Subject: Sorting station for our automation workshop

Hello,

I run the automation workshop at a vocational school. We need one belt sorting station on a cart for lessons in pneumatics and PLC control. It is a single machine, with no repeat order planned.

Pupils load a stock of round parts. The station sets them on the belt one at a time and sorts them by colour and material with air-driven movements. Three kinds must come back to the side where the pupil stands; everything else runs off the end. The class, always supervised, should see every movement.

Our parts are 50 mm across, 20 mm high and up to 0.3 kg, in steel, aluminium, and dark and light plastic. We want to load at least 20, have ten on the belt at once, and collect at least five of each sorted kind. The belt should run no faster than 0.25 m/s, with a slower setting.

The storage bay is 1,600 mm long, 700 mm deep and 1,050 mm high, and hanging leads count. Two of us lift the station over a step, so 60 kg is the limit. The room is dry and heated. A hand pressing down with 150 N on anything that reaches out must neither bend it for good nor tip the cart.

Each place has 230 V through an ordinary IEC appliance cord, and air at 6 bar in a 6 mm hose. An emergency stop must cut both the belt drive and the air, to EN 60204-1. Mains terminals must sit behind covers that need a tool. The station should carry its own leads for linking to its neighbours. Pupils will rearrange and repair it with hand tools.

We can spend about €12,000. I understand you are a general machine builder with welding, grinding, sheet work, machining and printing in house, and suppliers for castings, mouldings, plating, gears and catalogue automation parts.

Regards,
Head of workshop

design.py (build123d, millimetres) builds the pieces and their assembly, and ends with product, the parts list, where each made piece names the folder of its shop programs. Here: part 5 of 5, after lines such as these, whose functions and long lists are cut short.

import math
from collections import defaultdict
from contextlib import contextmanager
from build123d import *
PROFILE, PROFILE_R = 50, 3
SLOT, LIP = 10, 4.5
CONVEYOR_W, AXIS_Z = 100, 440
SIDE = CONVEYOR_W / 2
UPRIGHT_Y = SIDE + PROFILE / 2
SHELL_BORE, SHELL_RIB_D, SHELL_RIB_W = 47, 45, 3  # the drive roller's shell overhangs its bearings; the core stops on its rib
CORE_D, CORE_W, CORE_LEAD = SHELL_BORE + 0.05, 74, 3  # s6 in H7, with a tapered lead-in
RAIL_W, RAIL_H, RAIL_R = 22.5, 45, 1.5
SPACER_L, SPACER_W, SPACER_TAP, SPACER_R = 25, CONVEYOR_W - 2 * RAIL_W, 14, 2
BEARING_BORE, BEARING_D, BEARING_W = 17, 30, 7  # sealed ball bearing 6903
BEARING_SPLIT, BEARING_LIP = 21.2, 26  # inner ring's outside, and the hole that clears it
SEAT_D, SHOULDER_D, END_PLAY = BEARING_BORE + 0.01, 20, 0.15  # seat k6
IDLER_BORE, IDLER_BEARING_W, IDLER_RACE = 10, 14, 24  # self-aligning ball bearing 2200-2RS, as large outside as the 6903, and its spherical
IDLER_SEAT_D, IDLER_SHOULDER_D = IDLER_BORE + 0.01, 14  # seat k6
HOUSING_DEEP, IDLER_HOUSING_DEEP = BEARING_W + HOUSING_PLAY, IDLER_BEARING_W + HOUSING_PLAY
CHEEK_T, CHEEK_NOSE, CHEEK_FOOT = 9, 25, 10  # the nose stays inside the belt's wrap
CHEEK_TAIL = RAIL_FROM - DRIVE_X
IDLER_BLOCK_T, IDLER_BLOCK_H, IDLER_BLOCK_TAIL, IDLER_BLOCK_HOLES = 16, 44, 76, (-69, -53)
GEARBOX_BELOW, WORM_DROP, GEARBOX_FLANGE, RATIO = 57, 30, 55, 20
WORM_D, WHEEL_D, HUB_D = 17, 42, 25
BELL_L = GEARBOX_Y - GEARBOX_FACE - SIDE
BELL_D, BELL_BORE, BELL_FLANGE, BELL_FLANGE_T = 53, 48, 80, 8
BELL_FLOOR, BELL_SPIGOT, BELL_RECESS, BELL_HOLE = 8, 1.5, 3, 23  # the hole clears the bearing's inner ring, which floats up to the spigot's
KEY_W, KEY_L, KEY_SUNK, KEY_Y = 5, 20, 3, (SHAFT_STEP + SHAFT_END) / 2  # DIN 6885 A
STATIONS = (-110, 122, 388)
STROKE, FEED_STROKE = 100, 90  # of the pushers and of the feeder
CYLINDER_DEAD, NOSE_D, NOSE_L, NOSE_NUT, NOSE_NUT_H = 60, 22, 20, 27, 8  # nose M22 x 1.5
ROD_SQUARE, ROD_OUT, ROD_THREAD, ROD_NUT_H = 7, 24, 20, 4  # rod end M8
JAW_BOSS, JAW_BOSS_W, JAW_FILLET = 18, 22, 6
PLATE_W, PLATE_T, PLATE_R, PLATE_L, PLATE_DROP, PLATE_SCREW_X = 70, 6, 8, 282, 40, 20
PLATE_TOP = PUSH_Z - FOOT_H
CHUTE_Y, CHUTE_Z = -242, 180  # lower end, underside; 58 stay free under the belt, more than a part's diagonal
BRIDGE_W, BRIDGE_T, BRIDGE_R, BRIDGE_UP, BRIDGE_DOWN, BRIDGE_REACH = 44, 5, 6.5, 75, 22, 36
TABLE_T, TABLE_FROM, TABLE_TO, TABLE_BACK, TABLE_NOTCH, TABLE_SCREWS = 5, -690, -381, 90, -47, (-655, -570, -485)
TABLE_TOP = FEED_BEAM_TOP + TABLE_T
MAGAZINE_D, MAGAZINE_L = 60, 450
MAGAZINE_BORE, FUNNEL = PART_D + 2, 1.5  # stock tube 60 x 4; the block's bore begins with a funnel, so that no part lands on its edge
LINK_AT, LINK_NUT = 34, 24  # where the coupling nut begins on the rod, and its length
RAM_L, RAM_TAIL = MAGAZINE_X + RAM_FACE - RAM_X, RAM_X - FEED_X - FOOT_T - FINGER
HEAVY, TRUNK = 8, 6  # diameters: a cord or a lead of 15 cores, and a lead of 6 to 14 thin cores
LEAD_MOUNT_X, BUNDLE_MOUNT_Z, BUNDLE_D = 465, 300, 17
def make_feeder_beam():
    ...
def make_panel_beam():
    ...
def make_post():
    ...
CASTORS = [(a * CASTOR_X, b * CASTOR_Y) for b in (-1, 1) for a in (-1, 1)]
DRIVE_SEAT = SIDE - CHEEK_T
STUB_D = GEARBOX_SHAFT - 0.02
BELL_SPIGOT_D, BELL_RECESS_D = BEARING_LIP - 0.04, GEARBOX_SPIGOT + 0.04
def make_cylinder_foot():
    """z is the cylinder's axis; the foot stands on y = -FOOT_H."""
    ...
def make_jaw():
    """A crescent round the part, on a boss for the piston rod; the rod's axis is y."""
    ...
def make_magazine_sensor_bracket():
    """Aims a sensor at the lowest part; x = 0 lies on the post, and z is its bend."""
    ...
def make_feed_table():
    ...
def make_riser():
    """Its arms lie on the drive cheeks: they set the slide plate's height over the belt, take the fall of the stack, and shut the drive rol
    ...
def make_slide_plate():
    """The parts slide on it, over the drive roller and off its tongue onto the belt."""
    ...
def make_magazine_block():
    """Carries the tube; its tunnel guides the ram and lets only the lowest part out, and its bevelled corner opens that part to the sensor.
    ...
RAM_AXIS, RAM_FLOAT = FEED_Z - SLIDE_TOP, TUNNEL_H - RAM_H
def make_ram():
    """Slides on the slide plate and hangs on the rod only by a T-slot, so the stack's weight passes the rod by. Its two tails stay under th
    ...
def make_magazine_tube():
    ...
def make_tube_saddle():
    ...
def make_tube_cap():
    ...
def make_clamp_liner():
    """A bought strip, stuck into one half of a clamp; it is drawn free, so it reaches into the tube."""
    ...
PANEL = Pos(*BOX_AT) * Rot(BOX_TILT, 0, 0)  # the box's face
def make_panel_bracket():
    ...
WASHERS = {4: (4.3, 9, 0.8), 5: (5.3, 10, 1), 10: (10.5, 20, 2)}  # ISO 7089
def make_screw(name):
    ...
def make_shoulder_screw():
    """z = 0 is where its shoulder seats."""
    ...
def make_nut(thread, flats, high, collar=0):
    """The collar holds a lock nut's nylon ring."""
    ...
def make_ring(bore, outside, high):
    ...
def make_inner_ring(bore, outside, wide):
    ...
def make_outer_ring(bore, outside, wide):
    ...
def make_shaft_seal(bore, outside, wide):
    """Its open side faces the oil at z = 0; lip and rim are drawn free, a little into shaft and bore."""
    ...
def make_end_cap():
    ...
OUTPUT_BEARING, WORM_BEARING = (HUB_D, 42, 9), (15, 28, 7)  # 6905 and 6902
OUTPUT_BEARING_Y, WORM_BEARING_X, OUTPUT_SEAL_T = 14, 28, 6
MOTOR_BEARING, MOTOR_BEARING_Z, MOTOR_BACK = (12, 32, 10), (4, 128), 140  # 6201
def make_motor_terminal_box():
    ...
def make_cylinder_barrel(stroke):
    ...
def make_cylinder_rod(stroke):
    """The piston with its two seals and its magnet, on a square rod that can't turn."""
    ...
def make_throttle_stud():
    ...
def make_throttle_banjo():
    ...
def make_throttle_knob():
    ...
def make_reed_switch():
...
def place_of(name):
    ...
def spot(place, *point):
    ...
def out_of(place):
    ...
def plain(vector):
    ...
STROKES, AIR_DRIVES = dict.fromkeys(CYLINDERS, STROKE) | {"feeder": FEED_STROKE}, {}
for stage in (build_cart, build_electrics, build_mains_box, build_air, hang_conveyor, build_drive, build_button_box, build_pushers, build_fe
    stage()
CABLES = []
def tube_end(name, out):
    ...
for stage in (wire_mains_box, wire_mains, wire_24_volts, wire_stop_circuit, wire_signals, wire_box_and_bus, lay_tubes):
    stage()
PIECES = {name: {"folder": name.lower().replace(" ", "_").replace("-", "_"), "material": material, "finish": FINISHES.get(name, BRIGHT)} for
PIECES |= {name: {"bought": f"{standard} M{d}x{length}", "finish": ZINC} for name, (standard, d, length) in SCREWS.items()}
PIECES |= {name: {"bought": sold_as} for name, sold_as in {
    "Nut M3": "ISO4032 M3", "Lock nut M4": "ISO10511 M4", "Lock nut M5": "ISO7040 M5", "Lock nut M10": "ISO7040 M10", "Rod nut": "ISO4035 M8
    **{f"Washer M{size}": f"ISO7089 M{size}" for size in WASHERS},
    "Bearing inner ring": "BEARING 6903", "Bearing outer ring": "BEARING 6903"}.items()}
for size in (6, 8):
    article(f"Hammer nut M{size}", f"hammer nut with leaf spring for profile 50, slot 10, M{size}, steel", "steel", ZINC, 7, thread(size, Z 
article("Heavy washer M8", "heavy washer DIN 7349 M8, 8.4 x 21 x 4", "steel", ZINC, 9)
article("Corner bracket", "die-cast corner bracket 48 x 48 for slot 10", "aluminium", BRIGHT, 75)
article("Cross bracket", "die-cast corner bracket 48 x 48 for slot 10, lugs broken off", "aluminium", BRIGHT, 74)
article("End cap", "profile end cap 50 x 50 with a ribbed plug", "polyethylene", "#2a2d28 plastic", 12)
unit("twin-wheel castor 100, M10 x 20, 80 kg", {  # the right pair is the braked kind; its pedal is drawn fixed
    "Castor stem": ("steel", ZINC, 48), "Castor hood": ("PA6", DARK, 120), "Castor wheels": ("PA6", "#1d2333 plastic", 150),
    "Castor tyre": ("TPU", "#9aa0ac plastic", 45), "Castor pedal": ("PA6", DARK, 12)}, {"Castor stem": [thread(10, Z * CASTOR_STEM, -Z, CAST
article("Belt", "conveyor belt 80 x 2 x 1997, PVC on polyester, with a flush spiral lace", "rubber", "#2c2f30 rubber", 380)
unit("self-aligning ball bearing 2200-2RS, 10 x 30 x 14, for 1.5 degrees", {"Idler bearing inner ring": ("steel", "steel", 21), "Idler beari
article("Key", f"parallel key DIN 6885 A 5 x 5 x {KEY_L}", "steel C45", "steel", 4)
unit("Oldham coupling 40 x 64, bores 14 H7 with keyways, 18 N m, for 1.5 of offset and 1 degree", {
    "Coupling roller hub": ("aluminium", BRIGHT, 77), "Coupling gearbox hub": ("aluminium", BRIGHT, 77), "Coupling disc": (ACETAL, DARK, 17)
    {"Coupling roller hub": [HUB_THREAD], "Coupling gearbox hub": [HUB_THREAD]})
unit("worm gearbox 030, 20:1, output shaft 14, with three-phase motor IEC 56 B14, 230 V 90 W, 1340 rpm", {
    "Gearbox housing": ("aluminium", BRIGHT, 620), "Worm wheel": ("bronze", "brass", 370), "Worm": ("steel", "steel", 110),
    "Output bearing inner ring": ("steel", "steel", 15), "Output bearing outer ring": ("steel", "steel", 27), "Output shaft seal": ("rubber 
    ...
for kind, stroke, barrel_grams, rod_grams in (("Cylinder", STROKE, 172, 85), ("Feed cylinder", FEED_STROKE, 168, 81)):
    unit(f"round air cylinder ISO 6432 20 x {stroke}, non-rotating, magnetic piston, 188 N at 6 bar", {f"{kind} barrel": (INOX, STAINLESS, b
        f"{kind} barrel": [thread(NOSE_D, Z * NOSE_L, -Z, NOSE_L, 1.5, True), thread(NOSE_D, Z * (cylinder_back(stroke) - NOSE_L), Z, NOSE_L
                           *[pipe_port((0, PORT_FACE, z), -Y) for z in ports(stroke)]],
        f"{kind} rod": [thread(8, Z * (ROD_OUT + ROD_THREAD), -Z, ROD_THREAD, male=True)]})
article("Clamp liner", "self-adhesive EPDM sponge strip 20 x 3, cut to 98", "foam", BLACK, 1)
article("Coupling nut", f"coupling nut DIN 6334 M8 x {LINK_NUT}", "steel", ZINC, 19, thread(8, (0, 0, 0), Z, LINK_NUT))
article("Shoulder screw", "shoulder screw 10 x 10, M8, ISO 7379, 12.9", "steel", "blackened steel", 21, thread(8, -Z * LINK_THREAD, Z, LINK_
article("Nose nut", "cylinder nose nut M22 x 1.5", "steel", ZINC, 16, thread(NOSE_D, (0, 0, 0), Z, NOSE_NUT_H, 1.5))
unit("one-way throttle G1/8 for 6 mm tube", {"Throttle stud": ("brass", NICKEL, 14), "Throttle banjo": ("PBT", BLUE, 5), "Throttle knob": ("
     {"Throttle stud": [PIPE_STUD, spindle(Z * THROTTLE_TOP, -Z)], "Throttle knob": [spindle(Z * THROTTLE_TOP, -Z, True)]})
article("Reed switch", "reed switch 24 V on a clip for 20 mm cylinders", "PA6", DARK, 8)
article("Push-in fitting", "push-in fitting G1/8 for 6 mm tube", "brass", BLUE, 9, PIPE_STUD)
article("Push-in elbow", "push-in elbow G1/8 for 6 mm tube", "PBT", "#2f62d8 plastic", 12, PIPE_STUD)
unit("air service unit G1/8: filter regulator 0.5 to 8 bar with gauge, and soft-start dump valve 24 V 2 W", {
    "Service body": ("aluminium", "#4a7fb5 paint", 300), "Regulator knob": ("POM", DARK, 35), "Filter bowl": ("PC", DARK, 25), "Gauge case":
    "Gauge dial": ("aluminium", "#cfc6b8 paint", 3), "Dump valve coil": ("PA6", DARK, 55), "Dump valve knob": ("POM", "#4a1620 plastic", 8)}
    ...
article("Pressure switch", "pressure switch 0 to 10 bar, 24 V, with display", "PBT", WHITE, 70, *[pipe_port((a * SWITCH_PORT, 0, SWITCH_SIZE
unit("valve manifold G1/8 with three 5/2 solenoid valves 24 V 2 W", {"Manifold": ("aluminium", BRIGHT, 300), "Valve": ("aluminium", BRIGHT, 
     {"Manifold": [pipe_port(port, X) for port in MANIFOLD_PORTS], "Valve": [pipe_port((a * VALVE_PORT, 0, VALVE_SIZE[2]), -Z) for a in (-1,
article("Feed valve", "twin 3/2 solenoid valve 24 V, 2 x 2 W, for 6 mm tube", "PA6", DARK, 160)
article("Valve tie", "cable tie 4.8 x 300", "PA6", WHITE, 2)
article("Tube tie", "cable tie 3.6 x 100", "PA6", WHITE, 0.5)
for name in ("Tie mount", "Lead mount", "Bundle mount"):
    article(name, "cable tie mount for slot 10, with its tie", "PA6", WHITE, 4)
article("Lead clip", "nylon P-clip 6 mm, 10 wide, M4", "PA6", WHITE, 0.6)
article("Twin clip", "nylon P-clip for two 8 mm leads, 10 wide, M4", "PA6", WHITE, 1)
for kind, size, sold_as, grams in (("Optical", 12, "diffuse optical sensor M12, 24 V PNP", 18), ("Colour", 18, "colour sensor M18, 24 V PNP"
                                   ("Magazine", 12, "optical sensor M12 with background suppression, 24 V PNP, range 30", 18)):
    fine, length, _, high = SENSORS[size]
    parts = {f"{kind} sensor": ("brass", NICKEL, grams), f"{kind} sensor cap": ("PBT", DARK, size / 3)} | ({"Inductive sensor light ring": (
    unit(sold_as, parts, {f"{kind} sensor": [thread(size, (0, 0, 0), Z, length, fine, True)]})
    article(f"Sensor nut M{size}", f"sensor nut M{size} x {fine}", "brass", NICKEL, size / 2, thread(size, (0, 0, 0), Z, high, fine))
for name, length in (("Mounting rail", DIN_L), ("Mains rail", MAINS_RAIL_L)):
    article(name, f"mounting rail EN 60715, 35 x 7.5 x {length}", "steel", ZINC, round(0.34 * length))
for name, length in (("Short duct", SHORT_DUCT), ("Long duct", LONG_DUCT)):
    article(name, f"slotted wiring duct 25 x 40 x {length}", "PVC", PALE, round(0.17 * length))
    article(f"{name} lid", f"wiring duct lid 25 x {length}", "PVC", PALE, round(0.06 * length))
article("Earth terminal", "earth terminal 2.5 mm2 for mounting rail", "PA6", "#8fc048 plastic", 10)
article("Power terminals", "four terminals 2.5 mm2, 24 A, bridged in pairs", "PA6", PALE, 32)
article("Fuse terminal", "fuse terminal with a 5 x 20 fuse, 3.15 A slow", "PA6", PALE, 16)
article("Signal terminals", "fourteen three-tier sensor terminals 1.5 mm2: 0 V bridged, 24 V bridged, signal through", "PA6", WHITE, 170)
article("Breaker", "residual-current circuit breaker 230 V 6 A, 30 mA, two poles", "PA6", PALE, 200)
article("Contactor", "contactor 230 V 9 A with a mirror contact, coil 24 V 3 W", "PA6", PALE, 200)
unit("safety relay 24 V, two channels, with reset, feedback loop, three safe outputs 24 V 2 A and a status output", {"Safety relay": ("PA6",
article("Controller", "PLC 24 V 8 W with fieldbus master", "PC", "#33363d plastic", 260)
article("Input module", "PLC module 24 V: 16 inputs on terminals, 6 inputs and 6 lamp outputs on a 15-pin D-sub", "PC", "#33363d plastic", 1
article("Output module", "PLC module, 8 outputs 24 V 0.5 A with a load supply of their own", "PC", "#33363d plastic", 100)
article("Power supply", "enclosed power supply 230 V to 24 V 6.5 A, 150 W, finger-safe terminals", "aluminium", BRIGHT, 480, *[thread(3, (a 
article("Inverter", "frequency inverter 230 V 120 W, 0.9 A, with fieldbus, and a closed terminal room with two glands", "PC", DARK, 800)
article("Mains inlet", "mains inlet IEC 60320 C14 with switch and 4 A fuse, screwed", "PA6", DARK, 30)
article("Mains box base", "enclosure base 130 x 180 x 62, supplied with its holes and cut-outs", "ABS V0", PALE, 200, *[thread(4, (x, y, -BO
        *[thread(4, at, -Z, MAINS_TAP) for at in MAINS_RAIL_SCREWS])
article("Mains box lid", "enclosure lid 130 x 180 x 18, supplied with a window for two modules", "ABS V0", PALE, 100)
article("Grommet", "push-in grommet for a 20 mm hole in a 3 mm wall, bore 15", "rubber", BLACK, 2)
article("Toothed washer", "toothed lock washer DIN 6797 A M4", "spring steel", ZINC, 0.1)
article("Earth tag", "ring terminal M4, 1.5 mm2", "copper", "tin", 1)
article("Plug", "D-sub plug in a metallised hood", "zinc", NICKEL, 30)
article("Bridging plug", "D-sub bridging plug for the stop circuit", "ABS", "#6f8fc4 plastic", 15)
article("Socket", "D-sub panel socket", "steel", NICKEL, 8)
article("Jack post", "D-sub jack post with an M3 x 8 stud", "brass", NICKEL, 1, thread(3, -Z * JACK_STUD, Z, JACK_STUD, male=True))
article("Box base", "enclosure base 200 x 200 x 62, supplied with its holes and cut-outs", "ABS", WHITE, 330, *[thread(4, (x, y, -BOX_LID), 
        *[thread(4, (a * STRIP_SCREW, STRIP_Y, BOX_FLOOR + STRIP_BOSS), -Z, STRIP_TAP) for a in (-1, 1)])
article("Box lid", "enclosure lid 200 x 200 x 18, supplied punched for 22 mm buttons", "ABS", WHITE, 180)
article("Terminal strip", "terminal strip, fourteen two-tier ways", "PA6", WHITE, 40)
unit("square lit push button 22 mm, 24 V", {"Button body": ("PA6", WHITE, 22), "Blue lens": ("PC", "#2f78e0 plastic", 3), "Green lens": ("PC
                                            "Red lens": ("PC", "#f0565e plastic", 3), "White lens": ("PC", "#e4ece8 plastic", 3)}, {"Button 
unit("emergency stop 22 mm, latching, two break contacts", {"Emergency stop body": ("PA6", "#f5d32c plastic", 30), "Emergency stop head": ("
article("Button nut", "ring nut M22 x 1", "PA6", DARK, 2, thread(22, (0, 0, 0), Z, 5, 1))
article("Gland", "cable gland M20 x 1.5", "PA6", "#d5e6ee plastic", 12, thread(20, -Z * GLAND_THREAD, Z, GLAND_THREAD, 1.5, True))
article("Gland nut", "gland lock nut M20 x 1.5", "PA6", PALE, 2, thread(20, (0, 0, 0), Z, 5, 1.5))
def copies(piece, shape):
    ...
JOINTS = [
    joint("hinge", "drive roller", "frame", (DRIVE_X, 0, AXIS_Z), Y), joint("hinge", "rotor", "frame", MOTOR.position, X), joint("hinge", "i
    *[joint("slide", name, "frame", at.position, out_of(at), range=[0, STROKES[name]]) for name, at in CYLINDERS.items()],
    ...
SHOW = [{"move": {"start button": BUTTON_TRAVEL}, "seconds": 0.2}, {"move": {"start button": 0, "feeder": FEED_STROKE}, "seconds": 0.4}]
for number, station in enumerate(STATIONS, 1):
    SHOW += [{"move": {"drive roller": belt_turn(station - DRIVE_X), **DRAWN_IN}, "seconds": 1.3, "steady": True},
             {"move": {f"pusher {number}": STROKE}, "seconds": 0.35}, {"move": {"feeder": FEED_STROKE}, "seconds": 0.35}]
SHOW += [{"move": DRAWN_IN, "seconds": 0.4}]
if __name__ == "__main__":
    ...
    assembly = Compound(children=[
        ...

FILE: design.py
        *copies("Motor terminal box", make_motor_terminal_box()),  # Motor terminal box
        *copies("Output bearing inner ring", make_inner_ring(*OUTPUT_BEARING)),  # Output bearing inner ring
        *copies("Output bearing outer ring", make_outer_ring(*OUTPUT_BEARING)),  # Output bearing outer ring
        *copies("Output shaft seal", make_shaft_seal(HUB_D, OUTPUT_BEARING[1], OUTPUT_SEAL_T)),  # Output shaft seal
        *copies("Worm bearing inner ring", make_inner_ring(*WORM_BEARING)),  # Worm bearing inner ring
        *copies("Worm bearing outer ring", make_outer_ring(*WORM_BEARING)),  # Worm bearing outer ring
        *copies("Motor bearing inner ring", make_inner_ring(*MOTOR_BEARING)),  # Motor bearing inner ring
        *copies("Motor bearing outer ring", make_outer_ring(*MOTOR_BEARING)),  # Motor bearing outer ring
        *copies("Worm shaft seal", make_shaft_seal(*WORM_BEARING)),  # Worm shaft seal
        *copies("Gearbox screw, thread lock", make_screw("Gearbox screw, thread lock")),  # Gearbox screw, thread lock
        *copies("Panel beam", make_panel_beam()),  # Panel beam
        *copies("Panel bracket", make_panel_bracket()),  # Panel bracket
        *copies("Box base", make_box_base()),  # Box base
        *copies("Washer M5", make_ring(*WASHERS[5])),  # Washer M5
        *copies("Lock nut M5", make_nut(5, 8, 4.7, 1.5)),  # Lock nut M5
        *copies("Gland", make_gland()),  # Gland
        *copies("Gland nut", make_nut(20, 24, 5)),  # Gland nut
        *copies("Socket", make_socket()),  # Socket
        *copies("Jack post", make_jack_post()),  # Jack post
        *copies("Nut M3", make_nut(3, 5.5, 2.4)),  # Nut M3
        *copies("Bridging plug", make_plug()),  # Bridging plug
        *copies("Terminal strip", make_terminal_strip()),  # Terminal strip
        *copies("Cap screw M4x16", make_screw("Cap screw M4x16")),  # Cap screw M4x16
        *copies("Box lid", make_box_lid()),  # Box lid
        *copies("Button body", make_button_body()),  # Button body
        *copies("Blue lens", make_button_lens()),  # Blue lens
        *copies("Green lens", make_button_lens()),  # Green lens
        *copies("Red lens", make_button_lens()),  # Red lens
        *copies("White lens", make_button_lens()),  # White lens
        *copies("Emergency stop body", make_stop_body()),  # Emergency stop body
        *copies("Emergency stop head", make_stop_head()),  # Emergency stop head
        *copies("Button nut", make_nut(22, 26, 5)),  # Button nut
        *copies("Cylinder barrel", make_cylinder_barrel(STROKE)),  # Cylinder barrel
        *copies("Cylinder rod", make_cylinder_rod(STROKE)),  # Cylinder rod
        *copies("Cylinder foot", make_cylinder_foot()),  # Cylinder foot
        *copies("Nose nut", make_nut(NOSE_D, NOSE_NUT, NOSE_NUT_H)),  # Nose nut
        *copies("Throttle stud", make_throttle_stud()),  # Throttle stud
        *copies("Throttle banjo", make_throttle_banjo()),  # Throttle banjo
        *copies("Throttle knob", make_throttle_knob()),  # Throttle knob
        *copies("Reed switch", make_reed_switch()),  # Reed switch
        *copies("Rod nut", make_nut(8, 13, ROD_NUT_H)),  # Rod nut
        *copies("Jaw", make_jaw()),  # Jaw
        *copies("Set screw", make_screw("Set screw")),  # Set screw
        *copies("Feeder beam", make_feeder_beam()),  # Feeder beam
        *copies("Feed table", make_feed_table()),  # Feed table
        *copies("Riser", make_riser()),  # Riser
        *copies("Slide plate", make_slide_plate()),  # Slide plate
        *copies("Feed cylinder barrel", make_cylinder_barrel(FEED_STROKE)),  # Feed cylinder barrel
        *copies("Feed cylinder rod", make_cylinder_rod(FEED_STROKE)),  # Feed cylinder rod
        *copies("Coupling nut", make_nut(8, 13, LINK_NUT)),  # Coupling nut
        *copies("Shoulder screw", make_shoulder_screw()),  # Shoulder screw
        *copies("Ram", make_ram()),  # Ram
        *copies("Magazine block", make_magazine_block()),  # Magazine block
        *copies("Cap screw M5x50", make_screw("Cap screw M5x50")),  # Cap screw M5x50
        *copies("Post", make_post()),  # Post
        *copies("Tube saddle", make_tube_saddle()),  # Tube saddle
        *copies("Clamp liner", make_clamp_liner()),  # Clamp liner
        *copies("Magazine tube", make_magazine_tube()),  # Magazine tube
        *copies("Tube cap", make_tube_cap()),  # Tube cap
        *copies("Cap screw M5x60", make_screw("Cap screw M5x60")),  # Cap screw M5x60
        *copies("Magazine sensor", make_sensor_barrel(12)),  # Magazine sensor
        *copies("Magazine sensor cap", make_sensor_cap(12)),  # Magazine sensor cap
        *copies("Magazine sensor bracket", make_magazine_sensor_bracket()),  # Magazine sensor bracket
        *copies("Tie mount", make_tie_mount()),  # Tie mount
        *copies("Feed valve", make_feed_valve()),  # Feed valve
        *copies("Valve tie", make_valve_tie()),  # Valve tie
        *copies("Twin clip", make_clip(HEAVY, 2)),  # Twin clip
        *copies("Lead mount", make_cross_mount(TRUNK)),  # Lead mount
        *copies("Bundle mount", make_cross_mount(BUNDLE_D)),  # Bundle mount
        *copies("End cap", make_end_cap()),  # End cap
        *copies("Tube tie", make_tube_tie()),  # Tube tie
    ])

    product = {
        "name": "Mobile belt sorting station",
        "yearly": 1,
        "pieces": PIECES,
        "bodies": dict(BODIES),
        "joins": JOINS,
        "joints": JOINTS,
        "stops": [{"joint": name, "at": at, "between": pair} for name, pair in AIR_DRIVES.items() for at in (0, STROKES[name])]
        + [{"joint": "ram", "at": at, "between": ["Ram-1", other]} for at, other in ((0, "Slide plate-1"), (RAM_FLOAT, "Magazine block-1"))],
        "couples": [{"follows": "rotor", "drive": "drive roller", "ratio": RATIO, "between": ["Worm-1", "Worm wheel-1"], "unit": True},
                    {"follows": "idler", "drive": "drive roller", "between": ["Idler roller-1", "Drive roller shell-1"], "belt": "Belt-1"}],
        "drives": [{"joint": "drive roller", "by": ["Motor stator-1", "Motor rotor-1"], "rated": 9, "peak": 16, "speed": 400},
                   *[{"joint": name, "by": pair, "rated": 188, "peak": 188, "speed": 300} for name, pair in AIR_DRIVES.items()]],
        "tools": [*[{"on": f"Jaw-{n}", "at": plain(spot(at, 0, JAW_BOSS, 0)), "payload_kg": 0.3} for n, at in enumerate(PLACES["Jaw"], 1)],
                  {"on": "Ram-1", "at": plain(spot(place_of("Ram-1"), RAM_L, 0, RAM_AXIS)), "payload_kg": 0.3}],
        "rolls": {"along": [1, 0, 0], "wheels": [[f"wheels {n}", f"Castor tyre-{2 * n - 1}", f"Castor tyre-{2 * n}"] for n in range(1, len(CASTORS) + 1)]},
        # Rails: 230 V, 4 A from the fused inlet through the breaker, both in the closed mains box; one 3 x 1.5 cord takes it to the supply, and one, behind the contactor, to the inverter.
        # Earth goes from the inlet to a screw of its own in the deck, and with each cord; the earth terminals pass it on through their steel feet and mounting rails.
        # 3 x 230 V, 0.9 A from the inverter to the belt motor (0.6 A), by the grey 4 x 0.75 lead with its earth. The PLC commands the inverter over the violet bus, terminated in its end plugs.
        # 24 V, 6.5 A from the supply, fused at 3.15 A, to the signal terminals' 24 V tier, and 0 V to the tier below it; these feed the sensors, the PLC and the safety relay. The load is 1.6 A.
        # Inputs: four barrel sensors, eight reed switches, the pressure switch and the relay's status each have a way of the signal terminals; the grey 14-core lead takes them to the input module.
        # The buttons and their lamps reach that module's D-sub by the grey 15-core lead through the box's gland.
        # Outputs, 0.5 A each: three valve coils (0.1 A each) and the feed valve (0.2 A) by their black leads.
        # Both channels of the emergency stop, and the reset, reach the safety relay by the box's plugged lead. The relay drops the contactor (14, by cores rated for 230 V), the dump valve (24) and the valves' load supply (34),
        # and so cuts every drive. It resets only if the contactor's mirror contact has closed (Y1, Y2); the dump valve then fills slowly, and the PLC waits for the start button.
        # The two loose grey plugs are spare links, to the PLC and to its outputs.
        # Air, 6 bar: hose, filter regulator, dump valve, manifold, pressure switch, feed valve. The air tubes stand among the cables
        "cables": CABLES,
        "order": STEPS[0],
        "show": SHOW,

        "tolerances": {
            "Drive cheek": {"general": "ISO 2768-mK", "datums": [[CHEEK_TAIL, 0, CHEEK_T], [-BEARING_D / 2 - 5, 0, 0]],
                            "features": [{"at": [BEARING_D / 2, 0, CHEEK_T - BEARING_W / 2], "size": "H7"}, {"at": [BEARING_LIP / 2, 0, 1], "size": "H7"},
                                         {"at": [BEARING_D / 2 - 1, 0, CHEEK_T - HOUSING_DEEP], "place": 0.05}]},
            "Idler block": {"general": "ISO 2768-mK", "datums": [[IDLER_BLOCK_HOLES[1], SLOT, 0]],
                            "features": [{"at": [BEARING_D / 2, 0, IDLER_BEARING_W / 2], "size": "H7"}, {"at": [BEARING_D / 2 - 1, 0, IDLER_HOUSING_DEEP], "place": 0.05}]},
            "Drive roller": {"general": "ISO 2768-mK", "datums": [[SEAT_D / 2, 0, DRIVE_SEAT + BEARING_W / 2], [SHOULDER_D / 2 - 0.5, 0, DRIVE_SEAT - END_PLAY]],
                             "features": [*[{"at": [SEAT_D / 2, 0, a * (DRIVE_SEAT + BEARING_W / 2)], "size": [-0.009, 0.002], "ra": 0.8} for a in (-1, 1)],  # 17 k6
                                          {"at": [CORE_D / 2, 0, 0], "size": [-0.007, 0.009], "ra": 0.8},  # 47 s6
                                          {"at": [-STUB_D / 2, 0, KEY_Y], "size": "js7"}]},  # it slides into the hub's 14 H7
            "Drive roller shell": {"general": "ISO 2768-mK", "datums": [[SHELL_BORE / 2, 0, 0], [SHELL_RIB_D / 2 + 0.3, 0, -CORE_W / 2]],
                                   "features": [{"at": [SHELL_BORE / 2, 0, 0], "size": "H7", "ra": 0.8}]},
            "Idler roller": {"general": "ISO 2768-mK", "datums": [[IDLER_SEAT_D / 2, 0, SIDE + IDLER_BEARING_W / 2], [IDLER_SHOULDER_D / 2 - 0.5, 0, SIDE - END_PLAY]],
                             "features": [{"at": [IDLER_SEAT_D / 2, 0, a * (SIDE + IDLER_BEARING_W / 2)], "size": [-0.009, 0], "ra": 0.8} for a in (-1, 1)]},  # 10 k6
            "Drive bell": {"general": "ISO 2768-mK", "datums": [[BELL_D / 2 - 2, 0, 0], [BELL_SPIGOT_D / 2, 0, -BELL_SPIGOT / 3]],
                           "features": [{"at": [BELL_SPIGOT_D / 2, 0, -BELL_SPIGOT / 3], "size": "js7"},  # for the cheek's 26 H7
                                        {"at": [BELL_RECESS_D / 2, 0, BELL_L - BELL_RECESS / 2], "size": "JS7"}]},  # for the gearbox's 55 h8
            "Magazine tube": {"general": "ISO 2768-c", "datums": [[MAGAZINE_D / 2 - 1, 0, 0]],  # as the tube is sold
                              "features": [{"at": [d / 2, 0, MAGAZINE_L / 2], "size": [-0.5, 0.5]} for d in (MAGAZINE_D, MAGAZINE_BORE)]},
            "Rail spacer": {"general": "ISO 2768-mK", "datums": [[0, -SPACER_W / 2, RAIL_H / 4]], "features": [{"at": [0, SPACER_W / 2, RAIL_H / 4], "place": 0.1}]},
        },
        "carries": [{"on": ["Slider bed-1"], "newtons": 30}, {"on": ["Slide plate-1"], "newtons": 70}, *[{"on": [f"Chute-{n}"], "newtons": 25} for n in (1, 2, 3)]],  # steel parts: ten on the belt, a full magazine, full chutes
        "spec": {
            "grams": 49800,
            "volts": 230, "watts": 250,
            "flows": [{"of": "air", "bar": 6, "in": plain(tube_end(first, 0)[0]), "out": plain(tube_end(last, 0)[0]), "bore": 3}
                      for first, last in (("Push-in elbow-1", "Push-in elbow-2"), ("Push-in fitting-2", "Push-in fitting-1"), ("Push-in elbow-4", "Push-in elbow-3"))],
            "loads": [{"joint": "drive roller", "newton_metres": 16}, {"in": "Cylinder barrel-1", "bar": 6},
                      {"on": "Jaw-1", "newtons": 188, "way": [0, -1, 0]}, {"on": "Ram-1", "newtons": 188, "way": [-1, 0, 0]},
                      {"on": "Emergency stop body-1", "newtons": 100, "way": plain(-out_of(PANEL))},
                      *[{"on": name, "newtons": 150, "way": [0, 0, -1], "at": plain(Vector(at))} for name, at in (  # a hand leans on what stands out
                          ("Chute-2", (STATIONS[1], CHUTE_Y, CHUTE_Z)), ("Pusher plate-2", (STATIONS[1], -SIDE - PLATE_L, PLATE_TOP)), ("Inductive bridge-1", (0, BRIDGE_REACH, AXIS_Z + BRIDGE_UP)),
                          ("Feed table-1", (TABLE_FROM + PROFILE_R, -UPRIGHT_Y, TABLE_TOP)))]],
        },
    }
